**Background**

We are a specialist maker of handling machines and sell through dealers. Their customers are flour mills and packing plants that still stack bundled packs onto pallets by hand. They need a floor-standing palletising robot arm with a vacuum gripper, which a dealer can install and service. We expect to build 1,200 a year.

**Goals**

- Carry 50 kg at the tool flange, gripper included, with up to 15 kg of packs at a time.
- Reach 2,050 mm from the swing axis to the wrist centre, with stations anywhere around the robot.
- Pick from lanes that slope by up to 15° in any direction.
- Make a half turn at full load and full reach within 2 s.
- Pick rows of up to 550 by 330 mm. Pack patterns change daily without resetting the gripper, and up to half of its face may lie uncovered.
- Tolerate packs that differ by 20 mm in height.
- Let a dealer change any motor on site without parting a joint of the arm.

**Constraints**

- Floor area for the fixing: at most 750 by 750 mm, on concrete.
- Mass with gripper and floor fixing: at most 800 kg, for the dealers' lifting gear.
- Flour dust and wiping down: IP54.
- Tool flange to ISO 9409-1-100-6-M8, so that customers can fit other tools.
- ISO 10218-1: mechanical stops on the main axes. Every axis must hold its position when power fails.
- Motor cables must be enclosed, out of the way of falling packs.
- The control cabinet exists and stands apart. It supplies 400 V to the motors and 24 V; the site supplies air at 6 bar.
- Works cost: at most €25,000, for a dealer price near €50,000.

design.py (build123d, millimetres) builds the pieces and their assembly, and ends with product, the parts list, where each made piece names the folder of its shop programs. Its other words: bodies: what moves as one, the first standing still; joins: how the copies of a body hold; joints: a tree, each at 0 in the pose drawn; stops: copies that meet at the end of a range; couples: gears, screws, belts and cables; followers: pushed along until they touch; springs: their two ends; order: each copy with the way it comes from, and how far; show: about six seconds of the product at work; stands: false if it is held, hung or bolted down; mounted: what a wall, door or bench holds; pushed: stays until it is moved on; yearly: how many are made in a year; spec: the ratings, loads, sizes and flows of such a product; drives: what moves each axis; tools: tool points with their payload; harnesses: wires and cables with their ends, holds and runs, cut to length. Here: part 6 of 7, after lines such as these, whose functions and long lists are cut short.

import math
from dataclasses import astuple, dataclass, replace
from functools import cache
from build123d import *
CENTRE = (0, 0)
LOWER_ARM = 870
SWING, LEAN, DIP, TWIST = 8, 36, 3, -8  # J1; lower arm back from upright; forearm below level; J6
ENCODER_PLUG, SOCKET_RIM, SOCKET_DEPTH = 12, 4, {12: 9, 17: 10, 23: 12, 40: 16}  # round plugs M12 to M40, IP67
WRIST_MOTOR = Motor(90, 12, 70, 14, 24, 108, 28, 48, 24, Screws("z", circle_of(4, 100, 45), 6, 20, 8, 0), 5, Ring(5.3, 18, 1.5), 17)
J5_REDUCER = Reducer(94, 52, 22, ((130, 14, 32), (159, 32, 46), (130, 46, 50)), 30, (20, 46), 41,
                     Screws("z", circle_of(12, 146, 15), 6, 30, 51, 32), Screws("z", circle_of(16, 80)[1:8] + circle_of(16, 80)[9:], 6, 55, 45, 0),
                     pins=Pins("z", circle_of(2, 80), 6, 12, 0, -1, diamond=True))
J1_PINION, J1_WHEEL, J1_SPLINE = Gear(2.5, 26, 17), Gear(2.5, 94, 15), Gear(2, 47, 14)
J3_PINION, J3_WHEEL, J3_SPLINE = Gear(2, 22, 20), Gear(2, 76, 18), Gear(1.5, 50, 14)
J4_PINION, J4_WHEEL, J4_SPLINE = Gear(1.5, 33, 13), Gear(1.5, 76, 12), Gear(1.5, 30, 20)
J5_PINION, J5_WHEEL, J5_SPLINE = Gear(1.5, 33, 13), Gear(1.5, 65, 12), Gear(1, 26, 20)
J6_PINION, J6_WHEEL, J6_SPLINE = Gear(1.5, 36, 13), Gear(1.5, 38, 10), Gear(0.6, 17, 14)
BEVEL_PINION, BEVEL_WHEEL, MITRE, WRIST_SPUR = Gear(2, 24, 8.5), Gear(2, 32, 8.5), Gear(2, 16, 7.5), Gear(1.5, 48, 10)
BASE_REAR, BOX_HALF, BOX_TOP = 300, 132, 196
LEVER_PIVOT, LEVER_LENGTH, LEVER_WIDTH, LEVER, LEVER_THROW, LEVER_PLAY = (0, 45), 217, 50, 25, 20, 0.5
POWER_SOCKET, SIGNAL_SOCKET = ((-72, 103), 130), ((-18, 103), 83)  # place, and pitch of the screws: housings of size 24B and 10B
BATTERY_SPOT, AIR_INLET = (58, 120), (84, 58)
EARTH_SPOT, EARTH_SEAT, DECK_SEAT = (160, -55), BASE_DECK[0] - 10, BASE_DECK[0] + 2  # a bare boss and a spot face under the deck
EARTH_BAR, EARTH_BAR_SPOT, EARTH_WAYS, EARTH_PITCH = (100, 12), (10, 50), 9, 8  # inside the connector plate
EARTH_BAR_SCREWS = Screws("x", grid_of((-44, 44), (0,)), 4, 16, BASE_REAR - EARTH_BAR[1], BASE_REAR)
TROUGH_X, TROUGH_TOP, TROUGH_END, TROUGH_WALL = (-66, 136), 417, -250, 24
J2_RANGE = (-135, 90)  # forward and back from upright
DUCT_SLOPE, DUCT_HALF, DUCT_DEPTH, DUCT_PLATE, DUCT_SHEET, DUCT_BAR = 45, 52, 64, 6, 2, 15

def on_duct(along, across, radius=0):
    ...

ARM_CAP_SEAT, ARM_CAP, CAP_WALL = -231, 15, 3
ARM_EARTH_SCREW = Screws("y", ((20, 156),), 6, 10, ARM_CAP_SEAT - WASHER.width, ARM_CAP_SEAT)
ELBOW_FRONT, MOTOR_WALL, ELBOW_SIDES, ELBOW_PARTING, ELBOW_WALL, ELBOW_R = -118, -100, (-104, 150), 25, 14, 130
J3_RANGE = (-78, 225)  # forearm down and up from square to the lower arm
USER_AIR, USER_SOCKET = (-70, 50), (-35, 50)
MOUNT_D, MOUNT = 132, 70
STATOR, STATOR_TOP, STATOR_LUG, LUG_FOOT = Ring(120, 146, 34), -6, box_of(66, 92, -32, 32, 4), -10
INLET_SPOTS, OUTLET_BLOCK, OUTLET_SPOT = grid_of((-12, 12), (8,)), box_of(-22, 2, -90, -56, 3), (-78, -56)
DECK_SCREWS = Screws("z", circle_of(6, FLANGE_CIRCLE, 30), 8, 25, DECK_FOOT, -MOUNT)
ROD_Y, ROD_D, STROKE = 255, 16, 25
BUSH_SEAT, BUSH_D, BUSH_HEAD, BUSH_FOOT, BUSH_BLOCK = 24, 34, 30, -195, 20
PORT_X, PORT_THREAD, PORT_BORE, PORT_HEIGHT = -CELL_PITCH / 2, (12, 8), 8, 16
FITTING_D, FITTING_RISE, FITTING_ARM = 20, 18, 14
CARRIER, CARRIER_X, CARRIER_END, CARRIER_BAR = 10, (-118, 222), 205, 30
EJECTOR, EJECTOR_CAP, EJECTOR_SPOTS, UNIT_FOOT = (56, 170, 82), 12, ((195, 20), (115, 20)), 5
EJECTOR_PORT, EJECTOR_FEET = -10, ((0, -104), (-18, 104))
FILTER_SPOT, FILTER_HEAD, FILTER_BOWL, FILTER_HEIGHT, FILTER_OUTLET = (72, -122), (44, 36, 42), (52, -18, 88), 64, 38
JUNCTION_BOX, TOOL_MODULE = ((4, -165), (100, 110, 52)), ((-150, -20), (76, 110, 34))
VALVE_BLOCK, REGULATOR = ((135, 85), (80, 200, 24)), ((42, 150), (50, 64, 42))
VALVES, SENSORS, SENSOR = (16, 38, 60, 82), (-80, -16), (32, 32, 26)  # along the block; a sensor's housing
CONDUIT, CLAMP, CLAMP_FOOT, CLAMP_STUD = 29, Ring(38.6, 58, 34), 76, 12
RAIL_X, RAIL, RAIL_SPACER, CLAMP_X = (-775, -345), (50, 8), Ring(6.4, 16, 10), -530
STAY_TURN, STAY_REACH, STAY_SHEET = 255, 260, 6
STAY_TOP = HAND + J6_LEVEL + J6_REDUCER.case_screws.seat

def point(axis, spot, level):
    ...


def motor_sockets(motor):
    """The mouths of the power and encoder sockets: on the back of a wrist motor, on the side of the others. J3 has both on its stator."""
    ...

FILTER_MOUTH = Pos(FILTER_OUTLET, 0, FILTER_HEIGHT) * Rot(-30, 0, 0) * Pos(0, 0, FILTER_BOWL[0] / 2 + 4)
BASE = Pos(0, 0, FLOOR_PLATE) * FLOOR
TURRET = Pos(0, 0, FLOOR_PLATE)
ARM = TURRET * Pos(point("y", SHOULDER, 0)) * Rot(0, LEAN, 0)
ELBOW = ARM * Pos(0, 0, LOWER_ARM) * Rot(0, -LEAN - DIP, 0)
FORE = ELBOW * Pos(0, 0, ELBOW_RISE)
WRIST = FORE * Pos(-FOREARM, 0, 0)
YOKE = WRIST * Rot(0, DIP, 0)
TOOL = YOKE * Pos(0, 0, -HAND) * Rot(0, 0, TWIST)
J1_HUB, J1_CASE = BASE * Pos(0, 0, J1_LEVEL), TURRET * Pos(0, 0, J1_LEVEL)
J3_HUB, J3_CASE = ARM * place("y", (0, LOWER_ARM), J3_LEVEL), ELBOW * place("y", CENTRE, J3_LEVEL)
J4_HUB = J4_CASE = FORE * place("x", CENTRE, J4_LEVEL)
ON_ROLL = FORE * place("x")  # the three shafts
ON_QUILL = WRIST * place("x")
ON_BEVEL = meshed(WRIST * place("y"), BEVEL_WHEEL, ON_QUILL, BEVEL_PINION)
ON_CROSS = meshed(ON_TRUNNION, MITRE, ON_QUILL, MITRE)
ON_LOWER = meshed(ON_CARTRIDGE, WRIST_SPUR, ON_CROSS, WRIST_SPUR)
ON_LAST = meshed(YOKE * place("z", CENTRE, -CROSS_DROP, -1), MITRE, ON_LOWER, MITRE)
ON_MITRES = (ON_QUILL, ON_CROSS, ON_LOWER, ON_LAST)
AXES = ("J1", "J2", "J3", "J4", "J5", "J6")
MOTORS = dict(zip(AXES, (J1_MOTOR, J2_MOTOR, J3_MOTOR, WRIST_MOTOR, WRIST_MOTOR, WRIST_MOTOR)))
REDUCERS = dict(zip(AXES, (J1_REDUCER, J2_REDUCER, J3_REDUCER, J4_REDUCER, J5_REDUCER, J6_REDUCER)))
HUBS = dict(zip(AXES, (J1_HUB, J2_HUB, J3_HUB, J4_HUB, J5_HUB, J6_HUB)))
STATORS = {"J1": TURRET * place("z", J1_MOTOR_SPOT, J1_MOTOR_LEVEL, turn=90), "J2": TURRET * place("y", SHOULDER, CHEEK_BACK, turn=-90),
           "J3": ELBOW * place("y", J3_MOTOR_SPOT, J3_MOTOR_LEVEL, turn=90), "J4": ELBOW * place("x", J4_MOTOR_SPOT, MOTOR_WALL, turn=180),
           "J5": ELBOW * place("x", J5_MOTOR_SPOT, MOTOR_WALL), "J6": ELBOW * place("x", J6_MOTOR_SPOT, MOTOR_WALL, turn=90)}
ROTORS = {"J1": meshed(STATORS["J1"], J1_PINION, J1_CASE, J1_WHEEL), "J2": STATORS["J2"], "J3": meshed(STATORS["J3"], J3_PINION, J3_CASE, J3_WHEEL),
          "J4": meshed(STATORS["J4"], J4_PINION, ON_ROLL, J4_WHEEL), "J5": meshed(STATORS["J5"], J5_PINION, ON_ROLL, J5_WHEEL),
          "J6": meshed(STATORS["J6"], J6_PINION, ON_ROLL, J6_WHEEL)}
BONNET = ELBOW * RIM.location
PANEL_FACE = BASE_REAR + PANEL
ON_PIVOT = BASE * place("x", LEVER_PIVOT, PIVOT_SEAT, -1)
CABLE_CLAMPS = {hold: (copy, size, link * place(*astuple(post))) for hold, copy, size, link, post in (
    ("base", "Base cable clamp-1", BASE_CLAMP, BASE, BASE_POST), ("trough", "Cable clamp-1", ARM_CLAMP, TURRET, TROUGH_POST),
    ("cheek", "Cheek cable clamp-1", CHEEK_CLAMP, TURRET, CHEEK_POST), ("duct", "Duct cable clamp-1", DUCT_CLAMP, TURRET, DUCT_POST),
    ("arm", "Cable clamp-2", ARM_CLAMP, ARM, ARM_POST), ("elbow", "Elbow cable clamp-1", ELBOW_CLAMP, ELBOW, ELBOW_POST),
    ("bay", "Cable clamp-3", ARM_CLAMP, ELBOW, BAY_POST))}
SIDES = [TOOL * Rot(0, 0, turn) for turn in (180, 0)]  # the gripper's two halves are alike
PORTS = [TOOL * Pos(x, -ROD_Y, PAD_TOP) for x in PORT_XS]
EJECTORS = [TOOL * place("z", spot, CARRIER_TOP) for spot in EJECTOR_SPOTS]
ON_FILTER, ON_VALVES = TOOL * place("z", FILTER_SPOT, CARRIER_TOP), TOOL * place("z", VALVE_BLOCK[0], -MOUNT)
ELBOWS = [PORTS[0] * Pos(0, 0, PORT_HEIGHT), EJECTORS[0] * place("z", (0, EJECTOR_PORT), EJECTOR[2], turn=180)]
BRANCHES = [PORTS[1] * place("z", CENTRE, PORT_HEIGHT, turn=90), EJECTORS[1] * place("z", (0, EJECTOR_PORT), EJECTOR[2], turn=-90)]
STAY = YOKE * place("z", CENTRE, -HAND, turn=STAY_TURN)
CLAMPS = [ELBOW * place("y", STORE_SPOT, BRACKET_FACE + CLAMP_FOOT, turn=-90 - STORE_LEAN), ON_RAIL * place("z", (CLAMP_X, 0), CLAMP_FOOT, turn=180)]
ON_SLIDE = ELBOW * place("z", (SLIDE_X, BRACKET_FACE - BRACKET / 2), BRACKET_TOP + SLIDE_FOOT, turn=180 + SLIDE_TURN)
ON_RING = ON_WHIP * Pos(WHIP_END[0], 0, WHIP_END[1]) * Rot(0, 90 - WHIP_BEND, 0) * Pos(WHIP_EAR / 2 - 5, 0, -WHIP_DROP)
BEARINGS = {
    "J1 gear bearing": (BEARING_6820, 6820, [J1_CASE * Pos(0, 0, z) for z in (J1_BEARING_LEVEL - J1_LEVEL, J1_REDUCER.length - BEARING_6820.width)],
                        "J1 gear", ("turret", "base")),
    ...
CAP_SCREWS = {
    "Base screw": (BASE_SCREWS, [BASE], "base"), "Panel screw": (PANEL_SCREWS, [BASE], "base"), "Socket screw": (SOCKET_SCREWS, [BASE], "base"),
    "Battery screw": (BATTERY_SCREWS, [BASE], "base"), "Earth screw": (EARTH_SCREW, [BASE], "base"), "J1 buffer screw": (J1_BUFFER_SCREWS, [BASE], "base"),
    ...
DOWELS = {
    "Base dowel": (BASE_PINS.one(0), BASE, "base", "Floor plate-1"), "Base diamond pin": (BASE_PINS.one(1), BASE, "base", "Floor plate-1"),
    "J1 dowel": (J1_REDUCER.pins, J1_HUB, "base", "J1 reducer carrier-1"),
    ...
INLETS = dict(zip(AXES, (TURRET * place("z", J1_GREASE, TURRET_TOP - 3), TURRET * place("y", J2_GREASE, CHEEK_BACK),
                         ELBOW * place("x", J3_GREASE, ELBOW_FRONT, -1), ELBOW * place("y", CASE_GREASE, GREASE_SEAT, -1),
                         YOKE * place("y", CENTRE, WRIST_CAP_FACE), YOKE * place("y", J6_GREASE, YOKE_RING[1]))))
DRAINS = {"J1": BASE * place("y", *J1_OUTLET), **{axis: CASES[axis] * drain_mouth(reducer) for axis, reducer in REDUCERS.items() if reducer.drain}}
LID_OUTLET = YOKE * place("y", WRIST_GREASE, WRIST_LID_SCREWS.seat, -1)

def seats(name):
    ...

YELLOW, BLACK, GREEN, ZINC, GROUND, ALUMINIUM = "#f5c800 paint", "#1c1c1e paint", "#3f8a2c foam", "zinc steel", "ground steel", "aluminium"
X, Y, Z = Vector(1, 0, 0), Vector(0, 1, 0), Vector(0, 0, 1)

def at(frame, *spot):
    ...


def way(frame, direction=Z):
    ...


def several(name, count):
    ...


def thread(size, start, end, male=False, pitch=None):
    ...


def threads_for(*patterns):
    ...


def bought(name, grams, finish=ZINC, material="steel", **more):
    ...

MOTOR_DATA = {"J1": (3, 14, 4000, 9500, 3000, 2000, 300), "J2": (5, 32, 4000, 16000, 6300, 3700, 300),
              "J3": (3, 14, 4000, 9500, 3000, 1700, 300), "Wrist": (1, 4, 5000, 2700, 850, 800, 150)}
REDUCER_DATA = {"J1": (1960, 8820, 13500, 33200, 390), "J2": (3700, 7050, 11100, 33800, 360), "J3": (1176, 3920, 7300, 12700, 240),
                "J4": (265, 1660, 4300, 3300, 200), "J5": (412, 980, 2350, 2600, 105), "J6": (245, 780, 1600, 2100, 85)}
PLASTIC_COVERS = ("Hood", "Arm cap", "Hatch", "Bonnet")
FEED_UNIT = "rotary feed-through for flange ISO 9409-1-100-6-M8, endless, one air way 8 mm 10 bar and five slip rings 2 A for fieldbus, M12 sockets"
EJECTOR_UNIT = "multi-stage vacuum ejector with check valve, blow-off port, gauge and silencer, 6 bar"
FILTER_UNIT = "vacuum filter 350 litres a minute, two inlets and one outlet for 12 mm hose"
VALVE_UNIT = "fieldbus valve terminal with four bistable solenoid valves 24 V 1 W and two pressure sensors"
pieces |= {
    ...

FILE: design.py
    "Whip ring": bought(f"rubber protector with an ear, for size {CONDUIT} conduit", 110, "black rubber", "rubber NBR"),
    "Whip gland": bought("compression fitting for 4 mm rod, M8 stud", 20, "stainless steel", "stainless steel", threads=[thread(8, (0, 0, 0), (0, 0, -RAIL[1]), True)]),
    "Rail spacer": bought("spacer sleeve 6.4 x 16 x 10", 4.5, ALUMINIUM, "aluminium"),
    "Feed-through rotor": bought(FEED_UNIT, 1750, ALUMINIUM, "aluminium", threads=threads_for(DECK_SCREWS)),
    "Feed-through stator": bought(FEED_UNIT, 650, ALUMINIUM, "aluminium"),
    "Ejector": bought(EJECTOR_UNIT, 620, "#6e1c22 paint", "aluminium",
                      threads=[thread(PORT_THREAD[0], (0, EJECTOR_PORT, EJECTOR[2]), (0, EJECTOR_PORT, EJECTOR[2] - PORT_THREAD[1] - 4))]),
    "Ejector cradle": bought(EJECTOR_UNIT, 275, "black plastic", "PA6"), "Gauge dial": bought(EJECTOR_UNIT, 5, "white plastic", "PC"),
    "Filter head": bought(FILTER_UNIT, 80, "black plastic", "PA6"), "Filter bowl": bought(FILTER_UNIT, 100, "#e6dcc3 plastic", "PA6"),
    "Air regulator": bought("air pressure regulator with gauge, 8 mm hose, 10 bar", 260, "#3c4656 plastic", "aluminium"),
    "Junction box": bought("junction box 100 x 110 x 52 with M12 sockets, IP65", 350, "white plastic", "PC"),
    "Vacuum switch": bought("vacuum switch module 24 V", 250, "#dcdcd8 plastic", "PBT"),
    "Valve block": bought(VALVE_UNIT, 760, "black plastic", "aluminium"), "Valve": bought(VALVE_UNIT, 85, "#4a4d50 plastic", "aluminium"),
    "Supply display": bought(VALVE_UNIT, 1, "#e0205a plastic", "PC"), "Blow-off display": bought(VALVE_UNIT, 1, "#20b8e0 plastic", "PC"),
}


def motor_parts(axis, *kinds):
    name, number = (axis, 1) if axis in MOTOR_DATA else ("Wrist", AXES.index(axis) - 2)
    return [f"{name} {kind}-{number}" for kind in kinds]


def fixed_motor(*axes):
    return [copy for axis in axes for copy in motor_parts(axis, "motor stator", "motor brake", "motor encoder", "motor O-ring")]


def reducer_parts(axis):
    return [f"{axis} reducer {kind}-1" for kind in ("case", "carrier", "input")]


def cases(*axes):
    return [f"{axis} reducer {kind}-1" for axis in axes for kind in ("case", "O-ring")]


def nipple_of(axis):
    return f"Grease nipple-{AXES.index(axis) + 1}"


def drain_of(axis):
    return f"Drain plug-{list(DRAINS).index(axis) + 1}"


def ports(*axes):
    return [copy for axis in axes for copy in (nipple_of(axis), drain_of(axis))]


def mitre_parts(k):
    gear = [f"Mitre pinion-{k - 1}", f"Mitre key-{k - 1}"] if k > 1 else ["Splined mitre-1"]
    spur = [f"{name}-{k - 1}" for name in ("Mitre spacer", "Wrist spur", "Shim", "Mitre circlip") if k in (2, 3)]
    return gear + [f"Mitre shim-{k}"] + spur


MODULE_PARTS = [*[[f"{name}-{k}" for name in ("Vacuum plate", "Orifice sheet", "Foam pad")] for k in (1, 2)], ["Side plate-1", "Side sheet-1", "Side foam-1"]]
EJECTOR_PARTS = [[f"{name}-{k}" for name in ("Ejector", "Ejector cradle", "Gauge dial")] for k in (1, 2)]
FILTER_PARTS, VALVE_PARTS = ["Filter head-1", "Filter bowl-1"], ["Valve block-1", *several("Valve", len(VALVES)), "Supply display-1", "Blow-off display-1"]
FITTINGS = [*several("Hose elbow", 2), *several("Hose branch", 2)]
bodies = {
    "base": ["Floor plate-1", "Base-1"], "stop lever": ["Stop lever-1"],
    "turret": ["Turret-1", "Motor hood-1", "Trough lid-1", "Duct plate-1", "Duct cover-1", *several("Duct bar", 3), "Cable guide-1", *several("J2 buffer", 2),
               "J1 pipe seal-1", "J1 wave washer-1", "Cable clamp-1", "Cheek cable clamp-1", "Duct cable clamp-1",
               *cases("J1", "J2"), *fixed_motor("J1", "J2"), nipple_of("J1"), *ports("J2")],
    "lower arm": ["Lower arm-1", "Head lid-1", "Lid plug-1", "Arm cap-1", "Tie bracket-1", "Cable clamp-2", "J2 reducer carrier-1", "J3 reducer carrier-1",
                  "J3 cable pipe-1", *several("J3 pipe mouth", 2), "J3 bore O-ring-1", "Earth lock washer-2", *several("J3 buffer", 2)],
    "elbow": ["Elbow housing-1", "Elbow bonnet-1", "Hatch cap-1", "Gear case-1", "J3 pipe seal-1", "Cable clamp-3", "Air outlet-1",
              "Tool socket-1", "Store bracket-1", "Slide ring-1", "Conduit clamp-1", "Elbow cable clamp-1", "Stop pin-1", "J3 wave washer-1",
              "Bore circlip-1", "End cap-1", *cases("J3", "J4"), *fixed_motor(*AXES[2:]), *ports("J3", "J4")],
    "forearm": ["Forearm-1", "Forearm adapter-1", "Wrist body-1", "J4 reducer carrier-1", "J5 reducer carrier-1", "Tube seal-1", "Outer spacer-1",
                "Centring ring-1", "J4 bore O-ring-1", "Adapter O-ring-1", *several("Wrist O-ring", 2), *several("Quill shim", 2), "Trunnion seal-1",
                "Conduit rail-1", *several("Rail spacer", 2), "Conduit clamp-2", "Whip gland-1", "Conduit whip-1", "Whip ring-1"],
    "yoke": ["Wrist yoke-1", "Wrist lid-1", "Lid gasket-1", "Wrist cap-1", "Trunnion sleeve-1", "Sleeve O-ring-1", "Mitre cartridge-1",
             *cases("J5", "J6"), nipple_of("J5"), "Grease washer-1", "Grease plug-1", *ports("J6"), "Conduit stay-1", "End holder-1", "Feed-through stator-1"],
    "gripper": ["Tool flange-1", "J6 reducer carrier-1", "Feed-through rotor-1", "Gripper deck-1", *several("Gripper beam", 2), *several("Guide bush", 4),
                *several("Beam bush", 4), *several("End truss", 2), *several("Knee brace", 4), *several("Bush block", 4), *several("Pad spring", 4),
                "Junction box-1", "Vacuum switch-1", *VALVE_PARTS, "Air regulator-1"],
    "pad": [*[copy for unit in (*MODULE_PARTS, *EJECTOR_PARTS, FILTER_PARTS, FITTINGS) for copy in unit], "Pad carrier-1", "Hose union-1",
            *several("Channel plug", 3), *several("Vacuum port", 2), *several("Guide rod", 4), *several("Rod washer", 4), *several("Rod socket", 4),
            *several("Swivel inner ring", 4), *several("Swivel outer ring", 4), *several("Swivel washer", 4)],
    **{f"{axis} rotor": [f"{axis} pinion-1", *motor_parts(axis, "motor rotor", "pinion washer")] for axis in AXES},
    "J1 gear": ["J1 centre gear-1", "J1 reducer input-1"], "J3 gear": ["J3 centre gear-1", "J3 reducer input-1"],
    "J4 gear": ["J4 gear shaft-1", "J4 reducer input-1"],
    "J5 tube": ["J5 drive tube-1", "J5 wheel-1", "Tube shim-1", "Tube circlip-1", "Spline sleeve-1", "J5 bevel pinion-1", "Inner spacer-1", "Lock nut-1"],
    "J5 bevel": ["J5 bevel wheel-1", "Bevel shim-1", "Bevel key-1", "J5 reducer input-1"],
    "J6 shaft": ["J6 drive shaft-1", "J6 wheel-1", "Shaft key-1", "Shaft circlip-1", *mitre_parts(1)], "J6 cross": mitre_parts(2), "J6 lower": mitre_parts(3),
    "J6 input": [*mitre_parts(4), "J6 reducer input-1"],
}
bodies["J2 rotor"].append("J2 reducer input-1")
for name, (_, _, body) in CAP_SCREWS.items():
    bodies[body] += several(name, len(seats(name)))
for name, (pins, _, body, _) in DOWELS.items():
    bodies[body] += several(name, len(pins.spots))
for name in PLASTIC_COVERS:
    bodies[CAP_SCREWS[f"{name} screw"][2]] += several(f"{name} washer", len(seats(f"{name} screw")))
for name, (*_, shaft, housings) in BEARINGS.items():
    for k, housing in enumerate(housings, 1):
        bodies[shaft].append(f"{name} inner ring-{k}")
        bodies[housing].append(f"{name} outer ring-{k}")

# name: the shaft that the inner rings are fixed on, and the housing that each outer ring is fixed in; None where the ring slides
BEARING_SEATS = {
    "J1 gear bearing": ("J1 centre gear-1", None, None), "J3 gear bearing": ("J3 centre gear-1", None, None),
    "J4 gear bearing": ("J4 gear shaft-1", None), "Tube bearing": (None, "Forearm adapter-1", "J4 gear shaft-1"),
    "Shaft bearing": (None, "Elbow housing-1"), "Steady bearing": (None, "Spline sleeve-1"), "Quill bearing": ("J5 bevel pinion-1", None, None),
    "Bevel bearing": ("J5 bevel wheel-1", "J5 reducer carrier-1"), "Trunnion bearing": (None, "Wrist body-1"),
    "Inner mitre bearing": ("Splined mitre-1", "J5 bevel pinion-1"), "Tail bearing": ("Splined mitre-1", "J5 bevel pinion-1"),
    "Cross mitre bearing": ("Mitre pinion-1", "Trunnion sleeve-1", "Trunnion sleeve-1"),
    "Lower mitre bearing": ("Mitre pinion-2", "Mitre cartridge-1", "Mitre cartridge-1"), "Last mitre bearing": ("Mitre pinion-3", "J6 reducer case-1"),
}
# No bearing has both rings pressed. On these copies the rings slide while the mesh is tried, and are bonded once its shim is chosen.
BONDED = ("Splined mitre-1", *several("Mitre pinion", 3), "J5 reducer carrier-1", "J6 reducer case-1")
joins = [[f"{name} {side} ring-{k}", mate, "glue" if mate in BONDED else "press"] for name, (shaft, *housings) in BEARING_SEATS.items()
         for k, housing in enumerate(housings, 1) for side, mate in (("inner", shaft), ("outer", housing)) if mate]
joins += [[copy, host, "press"] for name, (pins, *_, host) in DOWELS.items() for copy in several(name, len(pins.spots))]
joins += [[a, b, "press"] for a, b in (("J1 pipe seal-1", "Turret-1"), ("J3 pipe seal-1", "Elbow housing-1"), ("Tube seal-1", "Forearm adapter-1"),
                                       ("Trunnion seal-1", "Wrist body-1"), ("Spline sleeve-1", "J5 drive tube-1"), ("Stop pin-1", "Gear case-1"),
                                       ("End cap-1", "Elbow housing-1"), *[(f"Beam bush-{k + 1}", f"Gripper beam-{k // 2 + 1}") for k in range(4)],
                                       *zip(several("Guide bush", 4), several("Bush block", 4)),
                                       *[(f"{axis} pipe mouth-{k}", f"{axis} cable pipe-1") for axis in ("J1", "J3") for k in (1, 2)],
                                       *zip(several("Swivel outer ring", 4), several("Rod socket", 4)))]
joins += [["Tube circlip-1", "J5 drive tube-1", "snap"], ["Whip gland-1", "Conduit whip-1", "crimp"], ["Whip ring-1", "Conduit whip-1", "press"]]
joins += [[lower, upper, "glue"] for plate, sheet, foam in MODULE_PARTS for lower, upper in ((sheet, plate), (foam, sheet))]


def hinge(name, on, moves, frame, axis=Z, limits=None, posed=0):
    joint = {"name": name, "type": "hinge", "on": on, "moves": moves, "at": at(frame), "axis": way(frame, axis)}
    return joint | ({"range": [end - posed for end in limits]} if limits else {})


joints = [
    # The controller keeps each axis in its range; J1, J2 and J3 meet their stops two degrees beyond it.
    hinge("J1", "base", "turret", J1_CASE, Z, (-180, 180), SWING),
    hinge("J2", "turret", "lower arm", ARM, Y, J2_RANGE, LEAN),
    # This range is against the lower arm. With J2's travel it gives the 440 degrees, -160 to 280, that the controller counts from the horizontal.
    # Where J2 leans far over, the controller narrows it further, to keep the wrist off turret and floor.
    hinge("J3", "lower arm", "elbow", ELBOW, Y, J3_RANGE, -LEAN - DIP),
    # The conduit follows J4 and J5 over their whole ranges, but bends tightly at their ends: those are for setting up, not for every cycle.
    hinge("J4", "elbow", "forearm", J4_CASE, Z, (-360, 360)),
    hinge("J5", "forearm", "yoke", WRIST, Y, (-125, 125), DIP - 90),
    hinge("J6", "yoke", "gripper", TOOL, Z, (-360, 360), TWIST),
    hinge("stop lever", "base", "stop lever", ON_PIVOT, Z, (0, 2 * LEVER_THROW)),
    {"name": "pad float", "type": "slide", "on": "gripper", "moves": "pad", "at": at(TOOL, 0, 0, BUSH_FOOT), "axis": way(TOOL), "range": [0, STROKE]},
    *[hinge(f"{axis} rotor", "turret" if axis in AXES[:2] else "elbow", f"{axis} rotor", ROTORS[axis]) for axis in AXES],
    *[hinge(name, on, name, frame) for name, on, frame in (
        ("J1 gear", "turret", J1_CASE), ("J3 gear", "elbow", J3_CASE), ("J4 gear", "elbow", J4_CASE), ("J5 tube", "elbow", ON_QUILL),
        ("J5 bevel", "yoke", ON_BEVEL), ("J6 shaft", "elbow", ON_QUILL), ("J6 cross", "yoke", ON_CROSS), ("J6 lower", "yoke", ON_LOWER),
        ("J6 input", "yoke", ON_LAST))],
]


def reduced(axis, shaft, sign=1):
    return {"follows": shaft, "drive": axis, "ratio": sign * REDUCERS[axis].ratio, "between": [f"{axis} reducer input-1", f"{axis} reducer carrier-1"], "unit": True}


def geared(follows, drive, copy, gear, mate_copy, mate, share=1):
    return {"follows": follows, "drive": drive, "ratio": -share * mate.teeth / gear.teeth, "between": [copy, mate_copy]}


couples = [
    reduced("J1", "J1 gear", -1), geared("J1 rotor", "J1 gear", "J1 pinion-1", J1_PINION, "J1 centre gear-1", J1_WHEEL),
    reduced("J2", "J2 rotor"),
    reduced("J3", "J3 gear", -1), geared("J3 rotor", "J3 gear", "J3 pinion-1", J3_PINION, "J3 centre gear-1", J3_WHEEL),
    reduced("J4", "J4 gear"), geared("J4 rotor", "J4 gear", "J4 pinion-1", J4_PINION, "J4 gear shaft-1", J4_WHEEL),
    # The bevel wheel's turns are counted on the yoke: against the forearm it makes one less.
    reduced("J5", "J5 bevel", -1), geared("J5 tube", "J5 bevel", "J5 bevel pinion-1", BEVEL_PINION, "J5 bevel wheel-1", BEVEL_WHEEL, 1 - 1 / J5_REDUCER.ratio),
    geared("J5 rotor", "J5 tube", "J5 pinion-1", J5_PINION, "J5 wheel-1", J5_WHEEL),
    reduced("J6", "J6 input", -1), geared("J6 lower", "J6 input", "Mitre pinion-2", MITRE, "Mitre pinion-3", MITRE),
    geared("J6 cross", "J6 lower", "Wrist spur-1", WRIST_SPUR, "Wrist spur-2", WRIST_SPUR),
    geared("J6 shaft", "J6 cross", "Splined mitre-1", MITRE, "Mitre pinion-1", MITRE),
    geared("J6 rotor", "J6 shaft", "J6 pinion-1", J6_PINION, "J6 wheel-1", J6_WHEEL),
]

EFFICIENCY, OVERLOAD = 0.8, 2.5
SPEEDS = dict(zip(AXES, (175, 175, 175, 250, 250, 355)))  # degrees a second
PEAK_CAPS = {"J2": 6500}  # N m, set in the amplifier to spare J1's bearings


def gearing(joint):
    """Turns of a shaft for one turn of its axis."""
    return math.prod(abs(couple["ratio"]) * gearing(couple["drive"]) for couple in couples if couple["follows"] == joint)


def rating(axis):
    """What the motor gives through its gearing, or the reducer's own rating if that is less; N m."""
    motor_torque = MOTOR_DATA.get(axis, MOTOR_DATA["Wrist"])[1]
    rated = 5 * math.floor(min(motor_torque * gearing(f"{axis} rotor") * EFFICIENCY, REDUCER_DATA[axis][0]) / 5)
    peak = 10 * math.floor(OVERLOAD * rated / 10)
    return {"rated": rated, "peak": min(peak, PEAK_CAPS.get(axis, peak)), "speed": SPEEDS[axis]}


# The wrist is coupled: the J5 train also turns with J4, the J6 train with J4 and J5, and the controller makes up for it.
COUPLED = {"J5": {"with": "J4"}, "J6": {"with": "J5"}}


def put(copies, frame=TURRET, direction=Z, travel=60):
    return {"put": [copies] if isinstance(copies, str) else copies, "from": way(frame, direction), "travel": travel}


def driven(name):
    return put(several(name, len(seats(name))), seats(name)[0], Z, CAP_SCREWS[name][0].length + 15)


def driven_on(name, k):
    """The screws of a pattern in the kth of its frames."""
    pattern = CAP_SCREWS[name][0]
    count = len(pattern.spots)
    return put(several(name, k * count)[-count:], seats(name)[k * count - 1], Z, pattern.length + 15)


def washed_and_driven(name):
    spots = seats(f"{name} screw")
    return put(several(f"{name} washer", len(spots)), spots[0], Z, 30), driven(f"{name} screw")


def greased(axis):
    return put(nipple_of(axis), INLETS[axis])


def plugged(axis):
    return put(drain_of(axis), DRAINS[axis], Z, 20)


def dowelled(name):
    pins, frame, *_ = DOWELS[name]
    return put(several(name, len(pins.spots)), frame, point(pins.axis, CENTRE, -pins.way), pins.length)


def bearing(name, k, side, travel):
    return put([f"{name} inner ring-{k}", f"{name} outer ring-{k}"], BEARINGS[name][2][k - 1], Z * side, travel)


def group(name, first, *steps):
    return {"group": name, "steps": [{"put": [first] if isinstance(first, str) else first}, *steps]}


def motor_fitted(axis, travel):
    unit = motor_parts(axis, "motor stator", "motor rotor", "motor brake", "motor encoder")
    return [group(f"{axis} motor", unit, put(f"{axis} pinion-1", ROTORS[axis], -Z), put(motor_parts(axis, "pinion washer"), ROTORS[axis], -Z),
                  driven(f"{axis} pinion screw"), put(motor_parts(axis, "motor O-ring"), ROTORS[axis], -Z, 70)),
            put(f"@{axis} motor", STATORS[axis], Z, travel)]


def mitre_in_sleeve(name, k, sleeve, bearings, *first):
    frame = ON_MITRES[k - 1]
    return [group(f"{name} gear", f"Mitre pinion-{k - 1}", put(f"Mitre shim-{k}", frame, Z, 70)),
            group(name, sleeve, *first, bearing(bearings, 1, -1, 20), put(f"@{name} gear", frame, -Z, 70), put(f"Mitre spacer-{k - 1}", frame),
                  bearing(bearings, 2, 1, 40), put(f"Shim-{k - 1}", frame), put(f"Mitre key-{k - 1}", frame, X, 10)),
            put(f"@{name}", frame, Z, 90)]


def plunger_fitted(k):
    return [group(f"swivel {k}", f"Rod socket-{k}", put([f"Swivel inner ring-{k}", f"Swivel outer ring-{k}"], TOOL, -Z, 20)),
            group(f"plunger {k}", f"Guide rod-{k}", put(f"@swivel {k}", TOOL, -Z, 30), put(f"Swivel washer-{k}", TOOL, -Z, 20),
                  put(f"Swivel screw-{k}", TOOL, -Z, 35), put(f"Pad spring-{k}", TOOL, Z, 200)),
            put(f"@plunger {k}", TOOL, -Z, 130)]


def bushed(k):
    return group(f"bush block {k}", f"Bush block-{k}", put(f"Guide bush-{k}", TOOL, -Z, 30))

def module_built(k, port):
    plate, sheet, foam = MODULE_PARTS[k - 1]
    return group(f"module {k}", plate, put([port, f"Channel plug-{k}"], TOOL, Z, 20), put(sheet, TOOL, -Z), put(foam, TOOL, -Z))


def lined_pipe(axis):
    return group(f"{axis} pipe", f"{axis} cable pipe-1", put(f"{axis} pipe mouth-1", HUBS[axis], -Z), put(f"{axis} pipe mouth-2", HUBS[axis]))


def centre_gear_unit(axis):
    return group(f"{axis} gear unit", f"{axis} centre gear-1", bearing(f"{axis} gear bearing", 1, 1, 30), bearing(f"{axis} gear bearing", 2, -1, 60))


order = [
    # The swing unit is built upside down, on the turret, and turned over by its eyebolt.
    centre_gear_unit("J1"), lined_pipe("J1"),
    group("swing unit", "Turret-1", put("J1 pipe seal-1", TURRET, -Z, 120), put("J1 wave washer-1", TURRET, -Z, 100), put("@J1 gear unit", TURRET, -Z, 100),
          put("J1 reducer O-ring-1", TURRET, -Z), put(reducer_parts("J1"), TURRET, -Z, 80), driven("J1 case screw"),
          put(["J1 bore O-ring-1", "J1 drain O-ring-1"], TURRET, -Z), put("@J1 pipe", TURRET, -Z, 200), driven("J1 pipe screw"), dowelled("J1 dowel"),
          put("Base-1", TURRET, -Z, 150), driven("J1 hub screw"), put("Base cable clamp-1", TURRET, -Z, 140), driven("Base clamp screw")),
    # The arm is built and wired on an open stand, where the base is reached from below; the floor plate comes after.
    {"put": ["@swing unit"]}, put(several("J1 buffer", 2), ON_PIVOT), driven("J1 buffer screw"), put("Stop lever-1", ON_PIVOT), put("Lever pivot-1", ON_PIVOT),
    put("Cable clamp-1", travel=120), driven("Turret clamp screw"), put("Cheek cable clamp-1", TURRET, Y), driven("Cheek clamp screw"),
    greased("J1"), plugged("J1"), greased("J2"),
    put("J2 reducer O-ring-1", TURRET, -Y), put(reducer_parts("J2"), TURRET, -Y, 320), driven("J2 case screw"), plugged("J2"),
    put(several("J2 buffer", 2), TURRET, -Y), driven("Buffer screw"), put("Lower arm-1", TURRET, -Y, 260), driven("J2 hub screw"),
    put(several("J3 buffer", 2), TURRET, Y), driven("J3 buffer screw"),
    *motor_fitted("J1", 420), driven("J1 motor screw"), *motor_fitted("J2", 220), driven("J2 motor screw"),
    centre_gear_unit("J3"), lined_pipe("J3"),
    group("elbow unit", "Elbow housing-1", put("J3 pipe seal-1", ELBOW, -Y, 100), put("J3 wave washer-1", ELBOW, -Y, 90), put("@J3 gear unit", ELBOW, -Y, 90),
          put("J3 reducer O-ring-1", ELBOW, -Y), put(reducer_parts("J3"), ELBOW, -Y), driven("J3 case screw"),
          put("J3 bore O-ring-1", ELBOW, -Y), put("@J3 pipe", ELBOW, -Y, 150), driven("J3 pipe screw"), dowelled("Dowel"), dowelled("Case diamond pin"),
          greased("J3"), plugged("J3"), put(["Elbow cable clamp-1", "Cable clamp-3"], ELBOW, Z + X * 0.3, 340),
          {"put": several("Elbow clamp screw", 4), "path": [way(ELBOW, X * 140), way(ELBOW, Z * 340)]},
          bearing("Shaft bearing", 1, -1, 20), put("Bore circlip-1", ELBOW, -X, 20), put(["Air outlet-1", "Tool socket-1"], ELBOW, Y)),
    put("@elbow unit", ELBOW, Y), driven("J3 hub screw"),
    group("J4 gear unit", "J4 gear shaft-1", bearing("J4 gear bearing", 1, -1, 70), bearing("Tube bearing", 2, 1, 70)),
    group("roll unit", "Gear case-1", put("Stop pin-1", FORE, -Y), put("J4 reducer O-ring-1", FORE, -X), put(reducer_parts("J4"), FORE, -X),
          driven("J4 case screw"), put("@J4 gear unit", FORE, X, 110), greased("J4"), plugged("J4")),
    group("adapter", "Forearm adapter-1", put("Tube seal-1", FORE, X), bearing("Tube bearing", 1, -1, 30), put("Adapter O-ring-1", FORE, -X, 20),
          dowelled("Forearm dowel")),
    group("drive tube", "Spline sleeve-1", bearing("Steady bearing", 1, 1, 50), put("J5 drive tube-1", FORE, X, 40)),
    group("inner shaft", "J6 drive shaft-1", put("Shaft key-1", ON_ROLL, X, 10), put("J6 wheel-1", FORE, X)),
    group("wrist drive", "@roll unit", put("J4 bore O-ring-1", FORE, -X), put("@adapter", FORE, -X), driven("J4 hub screw"), put("@drive tube", FORE, -X, 180),
          put("J5 wheel-1", FORE, X), put("Tube shim-1", FORE, X, 30), put("Tube circlip-1", FORE, X, 30), put("@inner shaft", FORE, X, 860)),
    put("@wrist drive", FORE, -X), driven("Gear case screw"), put("Shaft circlip-1", FORE, X, 30), put("End cap-1", FORE, X, 30),
    put("Forearm-1", FORE, -X, 700), driven("Forearm screw"), dowelled("Wrist dowel"),
    *[step for axis in AXES[3:] for step in motor_fitted(axis, 330)], driven("Wrist motor screw"),
    group("inner mitre", "Splined mitre-1", put("Mitre shim-1", ON_QUILL, Z, 80)),
    group("pinion cartridge", "J5 bevel pinion-1", put("Quill shim-1", ON_QUILL, Z, 140), bearing("Quill bearing", 1, 1, 140),
          put(["Inner spacer-1", "Outer spacer-1"], ON_QUILL, Z, 130), bearing("Quill bearing", 2, 1, 70), put("Quill shim-2", ON_QUILL), put("Lock nut-1", ON_QUILL),
          bearing("Tail bearing", 1, -1, 50), bearing("Inner mitre bearing", 1, -1, 20), put("@inner mitre", ON_QUILL, -Z, 80)),
    group("centring ring", "Centring ring-1", put("Wrist O-ring-1", ON_QUILL, -Z, 20), put("Wrist O-ring-2", ON_QUILL, Z, 20)),
    group("wrist nose", "Wrist body-1", put("Trunnion seal-1", WRIST, Y, 100), bearing("Trunnion bearing", 1, -1, 90), dowelled("J5 dowel"),
          put("@pinion cartridge", ON_QUILL, Z, 180), put("@centring ring", ON_QUILL)),
    put("@wrist nose", FORE, -X, 180), driven("Wrist screw"),
    put("Wrist yoke-1", YOKE, -Z, 160), greased("J6"),
    group("bevel wheel", "J5 bevel wheel-1", bearing("Bevel bearing", 1, 1, 60), put("Bevel key-1", ON_BEVEL, X, 10)),
    group("bend unit", reducer_parts("J5"), put("Bevel shim-1", ON_BEVEL, -Z, 20), put("@bevel wheel", ON_BEVEL, -Z)),
    put("@bend unit", WRIST, Y, 80), driven("J5 hub screw"), put("J5 reducer O-ring-1", WRIST, Y), put("Wrist cap-1", WRIST, Y), driven("J5 case screw"),
    *mitre_in_sleeve("cross mitre", 2, "Trunnion sleeve-1", "Cross mitre bearing", put("Sleeve O-ring-1", ON_CROSS, -Z, 40)),
    *mitre_in_sleeve("lower mitre", 3, "Mitre cartridge-1", "Lower mitre bearing"), driven("Sleeve screw"),
    put("Wrist spur-1", ON_CROSS), put("Wrist spur-2", ON_LOWER), put(several("Mitre circlip", 2), ON_CROSS), put("Lid gasket-1", ON_CROSS),
    put("Wrist lid-1", ON_CROSS), driven("Wrist lid screw"), greased("J5"), put("Grease washer-1", LID_OUTLET), put("Grease plug-1", LID_OUTLET),
    group("last mitre", "Mitre pinion-3", put("Mitre shim-4", ON_LAST, Z, 70), bearing("Last mitre bearing", 1, 1, 70), put("Mitre key-3", ON_LAST, X, 10)),
    group("turn unit", reducer_parts("J6"), put("@last mitre", YOKE, Z, 70), put("J6 reducer O-ring-1", YOKE), plugged("J6")),
    put("@turn unit", YOKE, -Z), driven("J6 case screw"),
    group("stay", "Conduit stay-1", put("End holder-1", STAY), driven("Holder screw")), put("@stay", STAY, -Z), driven("Stay screw"),
    group("flange", "Tool flange-1", dowelled("J6 dowel"), dowelled("Flange dowel")), put("@flange", TOOL, -Z), driven("J6 hub screw"),
    group("duct", "Duct plate-1", put([*several("Duct bar", 3), "Duct cable clamp-1"], TURRET, -Y), driven("Bar screw"), driven("Duct clamp screw"),
          put("Cable guide-1", TURRET, Y), driven("Guide screw")),
    put("@duct", TURRET, -Y), driven("Duct screw"),
    group("bracket", "Tie bracket-1", put("Cable clamp-2", TURRET, Y), driven("Arm clamp screw")), put("@bracket", TURRET, -Y, 100), driven("Bracket screw"),
    group("panel", "Connector plate-1", put(["Power socket-1", "Signal socket-1", "Battery box-1", "Air inlet-1"], BASE, X, 80), driven("Socket screw"),
          driven("Battery screw"), put("Earth bar-1", BASE, -X), driven("Earth bar screw")),
    put("@panel", BASE, X, 80), driven("Panel screw"), put("Earth lock washer-1", BASE, -Z), driven("Earth screw"),
    put("Earth lock washer-2", TURRET, -Y), driven("Arm earth screw"),
    # The tool socket and the air outlet are plugged through the hatch, before the J3 motor fills it.
    *motor_fitted("J3", 260), driven("J3 motor screw"),
    group("floor", "Floor plate-1", dowelled("Base dowel"), dowelled("Base diamond pin")), put("@floor", BASE, -Z),
    *[{"put": several("Base screw", 4)[k:k + 2], "path": [way(BASE, Z * 70), way(BASE, X * side)]} for k, side in ((0, -800), (2, 500))],
    {"put": ["Trough lid-1"], "path": [[0, 0, 11], [220, 0, 0]]}, driven("Trough screw"), put("Arm cap-1", TURRET, -Y), *washed_and_driven("Arm cap"),
    put("Duct cover-1", TURRET, -Y, 80), driven("Duct upper screw"), driven("Duct lower screw"),
    put("Head lid-1", TURRET, -Y), driven("Head lid screw"), put("Lid plug-1", TURRET, -Y, 20),
    put("Motor hood-1", TURRET, Y, 270), *washed_and_driven("Hood"), put("Hatch cap-1", TURRET, Y), *washed_and_driven("Hatch"),
    put("Elbow bonnet-1", BONNET, Z, 140), *washed_and_driven("Bonnet"),
    *[group(f"beam {k}", f"Gripper beam-{k}", put(several("Beam bush", 4)[2 * k - 2:2 * k], TOOL, Z, 30)) for k in (1, 2)], *map(bushed, range(1, 5)),
    *[group(f"truss {k}", f"End truss-{k}", put(f"@bush block {k}", SIDES[k - 1], Y), put(f"@bush block {k + 2}", SIDES[k - 1], Y), driven_on("Block screw", k))
      for k in (1, 2)],
    group("deck", "Gripper deck-1", dowelled("Deck dowel"), dowelled("Deck diamond pin")),
    group("gripper frame", "@truss 1", put("@beam 1", TOOL), put("@beam 2", TOOL), put("@truss 2", TOOL, -Z), driven("Truss screw"),
          *[step for k in (1, 2) for step in (put(several("Knee brace", 4)[2 * k - 2:2 * k], SIDES[k - 1], X), driven_on("Brace screw", k))],
          put("@deck", TOOL), driven("Beam screw"), put(VALVE_PARTS, TOOL), put(["Junction box-1", "Vacuum switch-1", "Air regulator-1"], TOOL), driven("Unit screw")),
    put(["Feed-through rotor-1", "Feed-through stator-1"], TOOL, -Z), driven("Mount screw"), driven("Stator screw"),
    put("@gripper frame", TOOL, -Z, 120), driven("Deck screw"),
    # Each rod is held by its flats and drawn in against its spring by its screw. The robot then sets the sockets down on the pad.
    *[step for k in range(1, 5) for step in plunger_fitted(k)], put(several("Rod washer", 4), TOOL), driven("Rod screw"),
    module_built(1, "Vacuum port-1"), module_built(2, "Vacuum port-2"), module_built(3, "Hose union-1"),
    group("vacuum pad", "Pad carrier-1", *[put(f"@module {k}", TOOL, -Z) for k in (1, 2, 3)], driven("Carrier screw"),
          *[put(unit, TOOL) for unit in EJECTOR_PARTS], driven("Ejector screw"), put(FILTER_PARTS, TOOL), driven("Filter screw"), put(FITTINGS, TOOL, Z, 20)),
    put("@vacuum pad", TOOL, -Z, 130),
    *[{"put": several("Rod socket screw", 8)[k:k + 4], "path": [way(TOOL, Z * 40), way(TOOL, X * side)]} for k, side in ((0, -300), (4, 300))],
    group("whip", "Conduit whip-1", put("Whip gland-1", FORE, -Z, 40), put("Whip ring-1", ON_RING, -X)),
    group("conduit support", "Conduit rail-1", put("@whip", FORE), put("Conduit clamp-2", FORE)),
    put(several("Rail spacer", 2), FORE), put("@conduit support", FORE), driven("Rail screw"),
    group("conduit store", "Store bracket-1", put("Slide ring-1", ELBOW), put("Conduit clamp-1", ELBOW, Y)), put("@conduit store", ELBOW, Y), driven("Store screw"),
]

# The controller stands in a cabinet of its own, with the breaker and fuses; its stop button drops the amplifiers' contactor and the brakes.
#   400 V three-phase from the six-axis amplifier, by the power socket; amps at rated and peak torque, cores and motor plugs:
#     J2 18 and, as capped, 33 A, 6 mm2, M40; J1 and J3 8 and 20 A, 2.5 mm2, M23; J4 to J6 2.8 and 7 A, 0.75 mm2, M17
#   24 V from the brake outputs, by the power socket: 1 A for each main axis, 0.5 A for each wrist axis
#   the six places of the power socket's frame, and the cores that their contacts take:
#     a and b, 2 x 70 A each, 6 to 16 mm2: the J2 phases
#     c and d, 3 x 40 A each, 1.5 to 6 mm2: the J1 and J3 phases; and 4 x 10 A each, 0.14 to 2.5 mm2: the J1 to J3 brakes
#     e with f, 20 x 16 A, 0.14 to 4 mm2: the wrist's nine phases and three brakes
#   earth, by the frame's leading contact to the earth bar: from there to each motor, and so to turret and elbow, and to a screw in base and lower arm
#   5 V 0.3 A and a twisted serial pair for each encoder, by the signal socket
#   screens: each signal cable has one, with a drain wire and an earthed contact of its own; the motors' cores run inside the earthed castings
#   6 V from the fused battery box to each encoder, joined behind the signal socket, so the counts last with the cabinet unplugged
#   24 V 0.5 A and the fieldbus for the gripper's valves and vacuum switch, by the signal socket
#   air at 6 bar by the inlet, 210 litres a minute: one valve for each ejector, one to blow the packs off, one spare
PHASE_AMPS = dict(zip(AXES, (8, 18, 8, 2.8, 2.8, 2.8)))
MOTOR_CORES = {17: (0.75, 0.75), 23: (2.5, 0.5), 40: (6, 1)}  # by plug: mm2 of phases and earth, mm2 of the brake's pair
# axis: the contacts of the power socket that its phases and its brake begin at
PIN_PLAN = {"J1": (("40 A contacts", 1), ("10 A contacts", 1)), "J2": (("70 A contacts", 1), ("10 A contacts", 3)),
            "J3": (("40 A contacts", 4), ("10 A contacts", 5)),
            **{axis: (("16 A contacts", 5 * k + 1), ("16 A contacts", 5 * k + 4)) for k, axis in enumerate(AXES[3:])}}
ENCODER_CORES = (("+5V", "red", 0.3), ("0V", "black", 0.3), ("+6V", "orange", 0.01), ("{} data+", "white", 0.01), ("{} data-", "green", 0.01),
                 ("screen", "grey", 0))
TOOL_CORES = (("+24V", "brown", 0.5), ("bus A", "white", 0.01), ("24V return", "blue", 0.5), ("bus B", "black", 0.01), ("screen", "grey", 0))
HOSE, VACUUM_HOSE = {"kind": "blue PU hose 8x5", "d": 8}, {"kind": "blue PU hose 12x8", "d": 12}
TOOL_CABLE = {"kind": "5x0.25 screened robot cable, twisted pairs and drain", "d": 5}


def end(copy, by, frame, spot=(0, 0, 0), out=Z, **more):
    return {"on": copy, "by": by, "at": at(frame, *spot), "out": way(frame, out), **more}


def hold(frame, spot, along, **by):
    return {**by, "at": at(frame, *spot), "along": way(frame, along)}


def led(frame, *spots):
    return [at(frame, *spot) for spot in spots]


def sleeved(*via):
    return {"via": list(via), "cover": "braid"}


def tool_cable(start, finish, first_pin=1):
    return TOOL_CABLE | {"from": start, "to": finish, "cores": [[net, str(first_pin + k), str(1 + k), *rest] for k, (net, *rest) in enumerate(TOOL_CORES)]}


def motor_plugs(axis):
    """Sealed round plugs; those of the main axes are angled."""
    exits = {"J1": (way(TURRET, Z), way(TURRET, Z)), "J2": (way(TURRET, X), way(TURRET, X)), "J3": (way(ELBOW, -Y), way(ELBOW, X))}.get(axis, (None, None))
    copies = motor_parts(axis, *(["motor stator"] * 2 if axis == "J3" else ["motor brake", "motor encoder"]))
    more = {"keyed": "the axis on a label, and the branch's length"} | ({"after": "J3 motor screw-1"} if axis == "J3" else {})
    return {f"{axis} {name}": end(copy, by, STATORS[axis] * mouth, **more) | ({"exit": leaves} if leaves else {}) for name, by, copy, mouth, leaves
            in zip(("power", "encoder"), (f"M{MOTORS[axis].plug} 6", f"M{ENCODER_PLUG} 8"), copies, motor_sockets(MOTORS[axis]), exits)}


def core(mm2, colour="green-yellow"):
    return f"{mm2} mm2 PTFE flex 600 V {colour}"


def motor_wires(axis):
    (phase, brake), ((phases, first), (brakes, plus)) = MOTOR_CORES[MOTORS[axis].plug], PIN_PLAN[axis]
    return [*[[f"{axis} {net}", f"{phases}.{first + k}", f"{axis} power.{1 + k}", core(phase, colour), PHASE_AMPS[axis]]
              for k, (net, colour) in enumerate(zip("UVW", ("brown", "black", "grey")))],
            *[[f"{axis} brake{pole}", f"{brakes}.{plus + k}", f"{axis} power.{5 + k}", core(brake, colour), 1]
              for k, (pole, colour) in enumerate(zip("+-", ("red", "white")))]]


def wrist_cable(axis):
    """No thicker than an encoder's cable: the phases and the brake's pair of a wrist motor."""
    (contacts, first), _ = PIN_PLAN[axis]
    return {"kind": f"5x{MOTOR_CORES[WRIST_MOTOR.plug][0]} PTFE robot cable 600 V, thin jacket", "d": 4.9, "from": contacts, "to": f"{axis} power",
            "cores": [[f"{axis} {net}", str(first + k), pin, colour, 0.5 if "brake" in net else PHASE_AMPS[axis]]
                      for k, (net, pin, colour) in enumerate(zip(("U", "V", "W", "brake+", "brake-"), "12356", ("brown", "black", "grey", "red", "white")))]}


def earth_wire(axis):
    return ["PE", f"earth bar.{2 + AXES.index(axis)}", f"{axis} power.4", core(MOTOR_CORES[MOTORS[axis].plug][0])]


def encoder_pin(axis, pin):
    return len(ENCODER_CORES) * AXES.index(axis) + pin


def encoder_cable(axis):
    return {"kind": "3x2x0.25 screened robot cable, twisted pairs", "d": 5, "from": "signals", "to": f"{axis} encoder",
            "cores": [[net.format(axis), str(encoder_pin(axis, pin)), str(pin), *rest] for pin, (net, *rest) in enumerate(ENCODER_CORES, 1)]}


def battery_wires(axis):
    k = AXES.index(axis)
    return [["+6V", f"battery.{2 * k + 1}", f"signals.{encoder_pin(axis, 3)}", "0.14 mm2 PTFE flex orange", 0.01],
            ["0V", f"battery.{2 * k + 2}", f"signals.{encoder_pin(axis, 2)}", "0.14 mm2 PTFE flex black", 0.01]]


def in_socket(copy, socket, aside, rise, amps, mm2):
    (y, z), _ = socket
    return end("Connector plate-1", "heavy-duty", BASE, (PANEL_FACE - 12, y + aside, z + rise), -X, drawn=copy, amps=amps, mm2=mm2,
               keyed="each module has its own place in its frame")


def in_duct(along, depth):
    return point("y", on_duct(along, 0), TROUGH_END - DUCT_PLATE - depth)


# The main motors have single fine-stranded cores, and no cable is over 5 across. They lie greased and loose in their braid, slide on each other,
# and share a joint's twist over the whole run between two clamps. They are clamped untwisted at the middle of each range, and J1's lie in a coil
# in the base. Every mouth that they bend over is flared, and of nylon.
# The bow before the base's clamp lets the connector plate come out by 120.
arm_harness = {
    "name": "Arm", "after": "@panel",
    "ends": {**{f"{amps} A contacts": in_socket("Power socket-1", POWER_SOCKET, aside, rise, amps, mm2)
                for aside, rise, amps, mm2 in ((0, -29, 70, 16), (-7, 0, 40, 6), (9, 0, 10, 2.5), (0, 29, 16, 4))},
             "leading earth": in_socket("Power socket-1", POWER_SOCKET, 0, -50, 70, 10),
             "earth bar": end("Earth bar-1", "ferrule", BASE, point("x", EARTH_BAR_SPOT, EARTH_BAR_SCREWS.seat), -X, row=way(BASE, Y), pitch=EARTH_PITCH),
             "signals": in_socket("Signal socket-1", SIGNAL_SOCKET, 0, 0, 10, 2.5),
             "battery": end("Battery box-1", "lead", BASE, (PANEL_FACE - 62, BATTERY_SPOT[0] - 5, BATTERY_SPOT[1] - 25), -X, row=way(BASE, Y), pitch=2),
             "earth": end("Earth screw-1", "ring M6", BASE, point("z", EARTH_SPOT, EARTH_SEAT), Y, row=way(BASE, -Z)),
             "arm earth": end("Arm earth screw-1", "ring M6", ARM, point("y", ARM_EARTH_SCREW.spots[0], ARM_CAP_SEAT), Z, row=way(ARM, -Y)),
             "air in": end("Air inlet-1", "fitting", BASE, point("x", AIR_INLET, BASE_REAR - 12), -X),
             "air out": end("Air outlet-1", "fitting", ELBOW, point("y", USER_AIR, ELBOW_SIDES[1] - ELBOW_WALL - 12), -Y),
             "tool": end("Tool socket-1", "M12 5", ELBOW, point("y", USER_SOCKET, ELBOW_SIDES[1] - ELBOW_WALL - 4), -Y),
             **{name: plug for axis in AXES for name, plug in motor_plugs(axis).items()}},
    "holds": {**{name: hold(seat, (0, 0, height), X, by=copy) for name, (copy, (_, height), seat) in CABLE_CLAMPS.items()},
              "power": hold(BASE, (225, -60, 85), Y * 0.4 - X), "panel": hold(BASE, (110, 70, 65), X - Y), "wrist": hold(ELBOW, (25, -48, 150), X)},
    "runs": [["leading earth", 85, "power"], ["70 A contacts", 75, "power"], ["40 A contacts", 80, "power"], ["10 A contacts", 75, "power"],
             ["16 A contacts", 95, "power"], sleeved("power", 185, "panel"), sleeved("signals", 225, "panel"), ["battery", 150, "panel"],
             ["earth bar", 195, "panel"], ["earth", 150, "panel"], ["air in", 185, "panel"],
             sleeved("panel", 315, *led(BASE, (30, 138, 65), (-60, 150, 65)), "base"),
             sleeved("base", 980, *led(BASE, (-125, -60, 45), (-40, -145, 38), (58, -115, 42), (60, -20, 70)),
                     *led(TURRET, (0, 14, 170), (0, 14, 320), (15, 42, 400)), "cheek"),
             sleeved("base", 970, *led(BASE, (-130, -70, 75), (-45, -165, 70), (55, -140, 70), (50, -50, 85)),
                     *led(TURRET, (0, -12, 170), (0, -12, 320), (25, -65, 385)), "trough"),
             sleeved("trough", 250, *led(TURRET, in_duct(315, -15)), "duct"),
             sleeved("duct", 480, *led(TURRET, in_duct(70, 30), in_duct(0, -20)), *led(ARM, (0, -160, 70)), "arm"),
             ["arm", 100, *led(ARM, (18, -215, 188)), "arm earth"],
             sleeved("arm", 915, *led(ARM, (0, -190, 600), (0, -210, 790), (0, -150, LOWER_ARM)), *led(ELBOW, (0, -25, 0)), "elbow"),
             sleeved("elbow", 255, *led(ELBOW, (-16, 112, -34), (-42, 58, -66)), "bay"),
             ["bay", 180, *led(ELBOW, (-62, 35, 58)), "air out"], ["bay", 145, *led(ELBOW, (-42, 25, 50)), "tool"],
             sleeved("bay", 225, *led(ELBOW, (-45, -14, 110)), "wrist"),
             sleeved("cheek", 360, *led(TURRET, (32, 72, 545), (40, 150, 600), (30, 235, 585)), "J1 power"),
             ["cheek", 260, *led(TURRET, (52, 110, 560), (40, 185, 575)), "J1 encoder"],
             sleeved("cheek", 510, *led(TURRET, (10, 120, 572), (0, 205, 575), (-10, 280, 500), (-60, 278, 420)), "J2 power"),
             ["cheek", 450, *led(TURRET, (-10, 120, 565), (-35, 230, 560), (-50, 300, 505)), "J2 encoder"],
             sleeved("wrist", 112, "J3 power"), ["wrist", 290, *led(ELBOW, (130, -10, 125), (150, 80, 115)), "J3 encoder"],
             sleeved("wrist", 245, *led(ELBOW, (140, -8, 184)), "J4 power"), ["wrist", 225, *led(ELBOW, (140, 10, 190)), "J4 encoder"],
             sleeved("wrist", 285, *led(ELBOW, (120, -35, 140), (155, 30, 132)), "J5 power"),
             ["wrist", 230, *led(ELBOW, (115, -25, 145), (142, 35, 132)), "J5 encoder"],
             sleeved("wrist", 215, *led(ELBOW, (130, -38, 205)), "J6 power"), ["wrist", 190, *led(ELBOW, (132, -42, 192)), "J6 encoder"]],
    "wires": [["PE", "leading earth.1", "earth bar.1", core(6)], ["PE", "earth bar.8", "earth.1", core(6)], ["PE", "earth bar.9", "arm earth.1", core(2.5)],
              *map(earth_wire, AXES), *[wire for axis in AXES[:3] for wire in motor_wires(axis)], *[wire for axis in AXES for wire in battery_wires(axis)]],
    "cables": [*map(wrist_cable, AXES[3:]), *map(encoder_cable, AXES), tool_cable("signals", "tool", encoder_pin("J6", len(ENCODER_CORES)) + 1),
               HOSE | {"from": "air in", "to": "air out"}],
}


def lead(name, kind, first, last, length, *spots):
    """A hose or a ready-made cable between two of the gripper's units."""
    return {"name": name, "ends": {"a": first, "b": last}, "runs": [["a", length, *led(TOOL, *spots), "b"]],
            "cables": [tool_cable("a", "b") if kind is TOOL_CABLE else kind | {"from": "a", "to": "b"}]}


def on_unit(copy, by, unit, wall, along, level):
    """An end on that wall of a unit on the deck which faces the way given."""
    (x, y), (width, length, _) = unit
    spot = Vector(x, y, level - MOUNT) + (wall * width / 2 + Y * along if wall.X else wall * length / 2 + X * along)
    return end(copy, by, TOOL, spot, wall)


def on_valve(k):
    return on_unit("Valve block-1", "fitting", VALVE_BLOCK, X, VALVES[k], 12)


def on_ejector(k, along):
    return end(f"Ejector-{k}", "fitting", EJECTORS[k - 1], (0, along, EJECTOR[2]))


def on_fitting(copy, frame, arm=X):
    return end(copy, "fitting", frame, arm * FITTING_ARM + Z * FITTING_RISE, arm)


def on_filter(wall):
    return end("Filter head-1", "fitting", ON_FILTER, (wall.X * FILTER_HEAD[0] / 2, wall.Y * FILTER_HEAD[1] / 2, PORT_HEIGHT + FITTING_RISE - CARRIER), wall)


tool_harness = {
    "name": "Tool conduit",
    "ends": {"air": end("Air outlet-1", "fitting", ELBOW, point("y", USER_AIR, ELBOW_SIDES[1] + 14), Y),
             "bus": end("Tool socket-1", "M12 5", ELBOW, point("y", USER_SOCKET, ELBOW_SIDES[1] + 14), Y),
             **{name: end("Feed-through stator-1", by, STAY, point("x", spot, STATOR_LUG[1][0]), X)
                for name, by, spot in zip(("stator air", "stator bus"), ("fitting", "M12 5"), INLET_SPOTS)}},
    "holds": {"store": hold(CLAMPS[0], CENTRE, X, by="Conduit clamp-1"), "middle": hold(CLAMPS[1], CENTRE, X, by="Conduit clamp-2"),
              "stay": hold(STAY, (STAY_REACH, 0, STAY_TOP + CLAMP.width / 2), -Z, by="End holder-1")},
    "runs": [["air", 310, *led(ELBOW, (-55, 215, 70), (-25, 235, 150), (-65, 240, 185)), "store"],
             ["bus", 315, *led(ELBOW, (-15, 245, 75), (-10, 250, 150), (-65, 245, 190)), "store"],
             # The conduit swivels in its clamps and slides through both rings; hose and cable lie loose in it.
             *[{"via": via, "cover": f"conduit {CONDUIT}"} for via in (
                 ["store", 1695, *led(ELBOW, (-165, 240, -8), (0, 265, -195), (140, 275, -185), (210, 270, -55), (160, 250, 130), (40, 200, 230)),
                  *led(ON_SLIDE, (-30, 0, 0), (0, 0, 0), (30, 0, 0)), *led(ELBOW, (-370, 40, 300)), "middle"],
                 ["middle", 925, *led(FORE, (-655, -3, 172), (-770, -18, 222)), *led(ON_RING, (30, 0, 0), (0, 0, 0), (-30, 0, 0)),
                  *led(FORE, (-1020, -140, 205), (-1075, -225, 85)), "stay"])],
             ["stay", 195, "stator air"], ["stay", 155, "stator bus"]],
    "cables": [HOSE | {"from": "air", "to": "stator air"}, tool_cable("bus", "stator bus")],
}
harnesses = [
    arm_harness, tool_harness,
    lead("Gripper air", HOSE, end("Feed-through rotor-1", "fitting", TOOL, point("x", OUTLET_SPOT, OUTLET_BLOCK[1][0]), X),
         on_unit("Air regulator-1", "fitting", REGULATOR, -Y, 12, 22), 255, (50, -70, -54), (80, 0, -52)),
    lead("Gripper cable", TOOL_CABLE, end("Feed-through rotor-1", "M12 5", TOOL, point("x", OUTLET_SPOT, OUTLET_BLOCK[0][0]), -X),
         on_unit("Junction box-1", "M12 5", JUNCTION_BOX, -X, 12, 16), 140, (-120, -115, -55)),
    lead("Valve air", HOSE, on_unit("Air regulator-1", "fitting", REGULATOR, Y, 0, 22), on_unit("Valve block-1", "fitting", VALVE_BLOCK, Y, -22, 13), 120),
    lead("Ejector air 1", HOSE, on_valve(2), on_ejector(1, 65), 225, (240, 130, -110)),
    lead("Blow-off air", HOSE, on_valve(1), on_ejector(1, 35), 230, (240, 100, -110)),
    lead("Ejector air 2", HOSE, on_valve(0), on_ejector(2, 45), 295, (235, 70, -100), (150, 40, -135)),
    lead("Module vacuum", VACUUM_HOSE, on_fitting("Hose elbow-1", ELBOWS[0]), on_fitting("Hose branch-1", BRANCHES[0], Y), 78),
    lead("Pad vacuum", VACUUM_HOSE, on_fitting("Hose branch-1", BRANCHES[0]), on_filter(-Y), 106),
    lead("Side vacuum", VACUUM_HOSE, end("Hose union-1", "fitting", PORTS[2], (0, 0, FITTING_RISE)), on_filter(X), 260, (192, -215, -225), (175, -145, -262)),
    lead("Filter vacuum", VACUUM_HOSE, end("Filter bowl-1", "fitting", ON_FILTER * FILTER_MOUTH), on_fitting("Hose branch-2", BRANCHES[1]), 119, (112, -70, -180)),
    lead("Ejector vacuum", VACUUM_HOSE, on_fitting("Hose branch-2", BRANCHES[1], Y), on_fitting("Hose elbow-2", ELBOWS[1]), 52),
    lead("Vacuum sensing", HOSE, on_ejector(2, 15), on_unit("Vacuum switch-1", "fitting", TOOL_MODULE, -X, 30, 16), 455, (0, 25, -140), (-200, 10, -125)),
    lead("Valve cable", TOOL_CABLE, on_unit("Junction box-1", "M12 5", JUNCTION_BOX, X, 20, 30), on_unit("Valve block-1", "M12 5", VALVE_BLOCK, -Y, 24, 13), 130),
    lead("Switch cable", TOOL_CABLE, on_unit("Junction box-1", "M12 5", JUNCTION_BOX, -X, -22, 34), on_unit("Vacuum switch-1", "M12 5", TOOL_MODULE, -Y, -20, 20), 125),
]
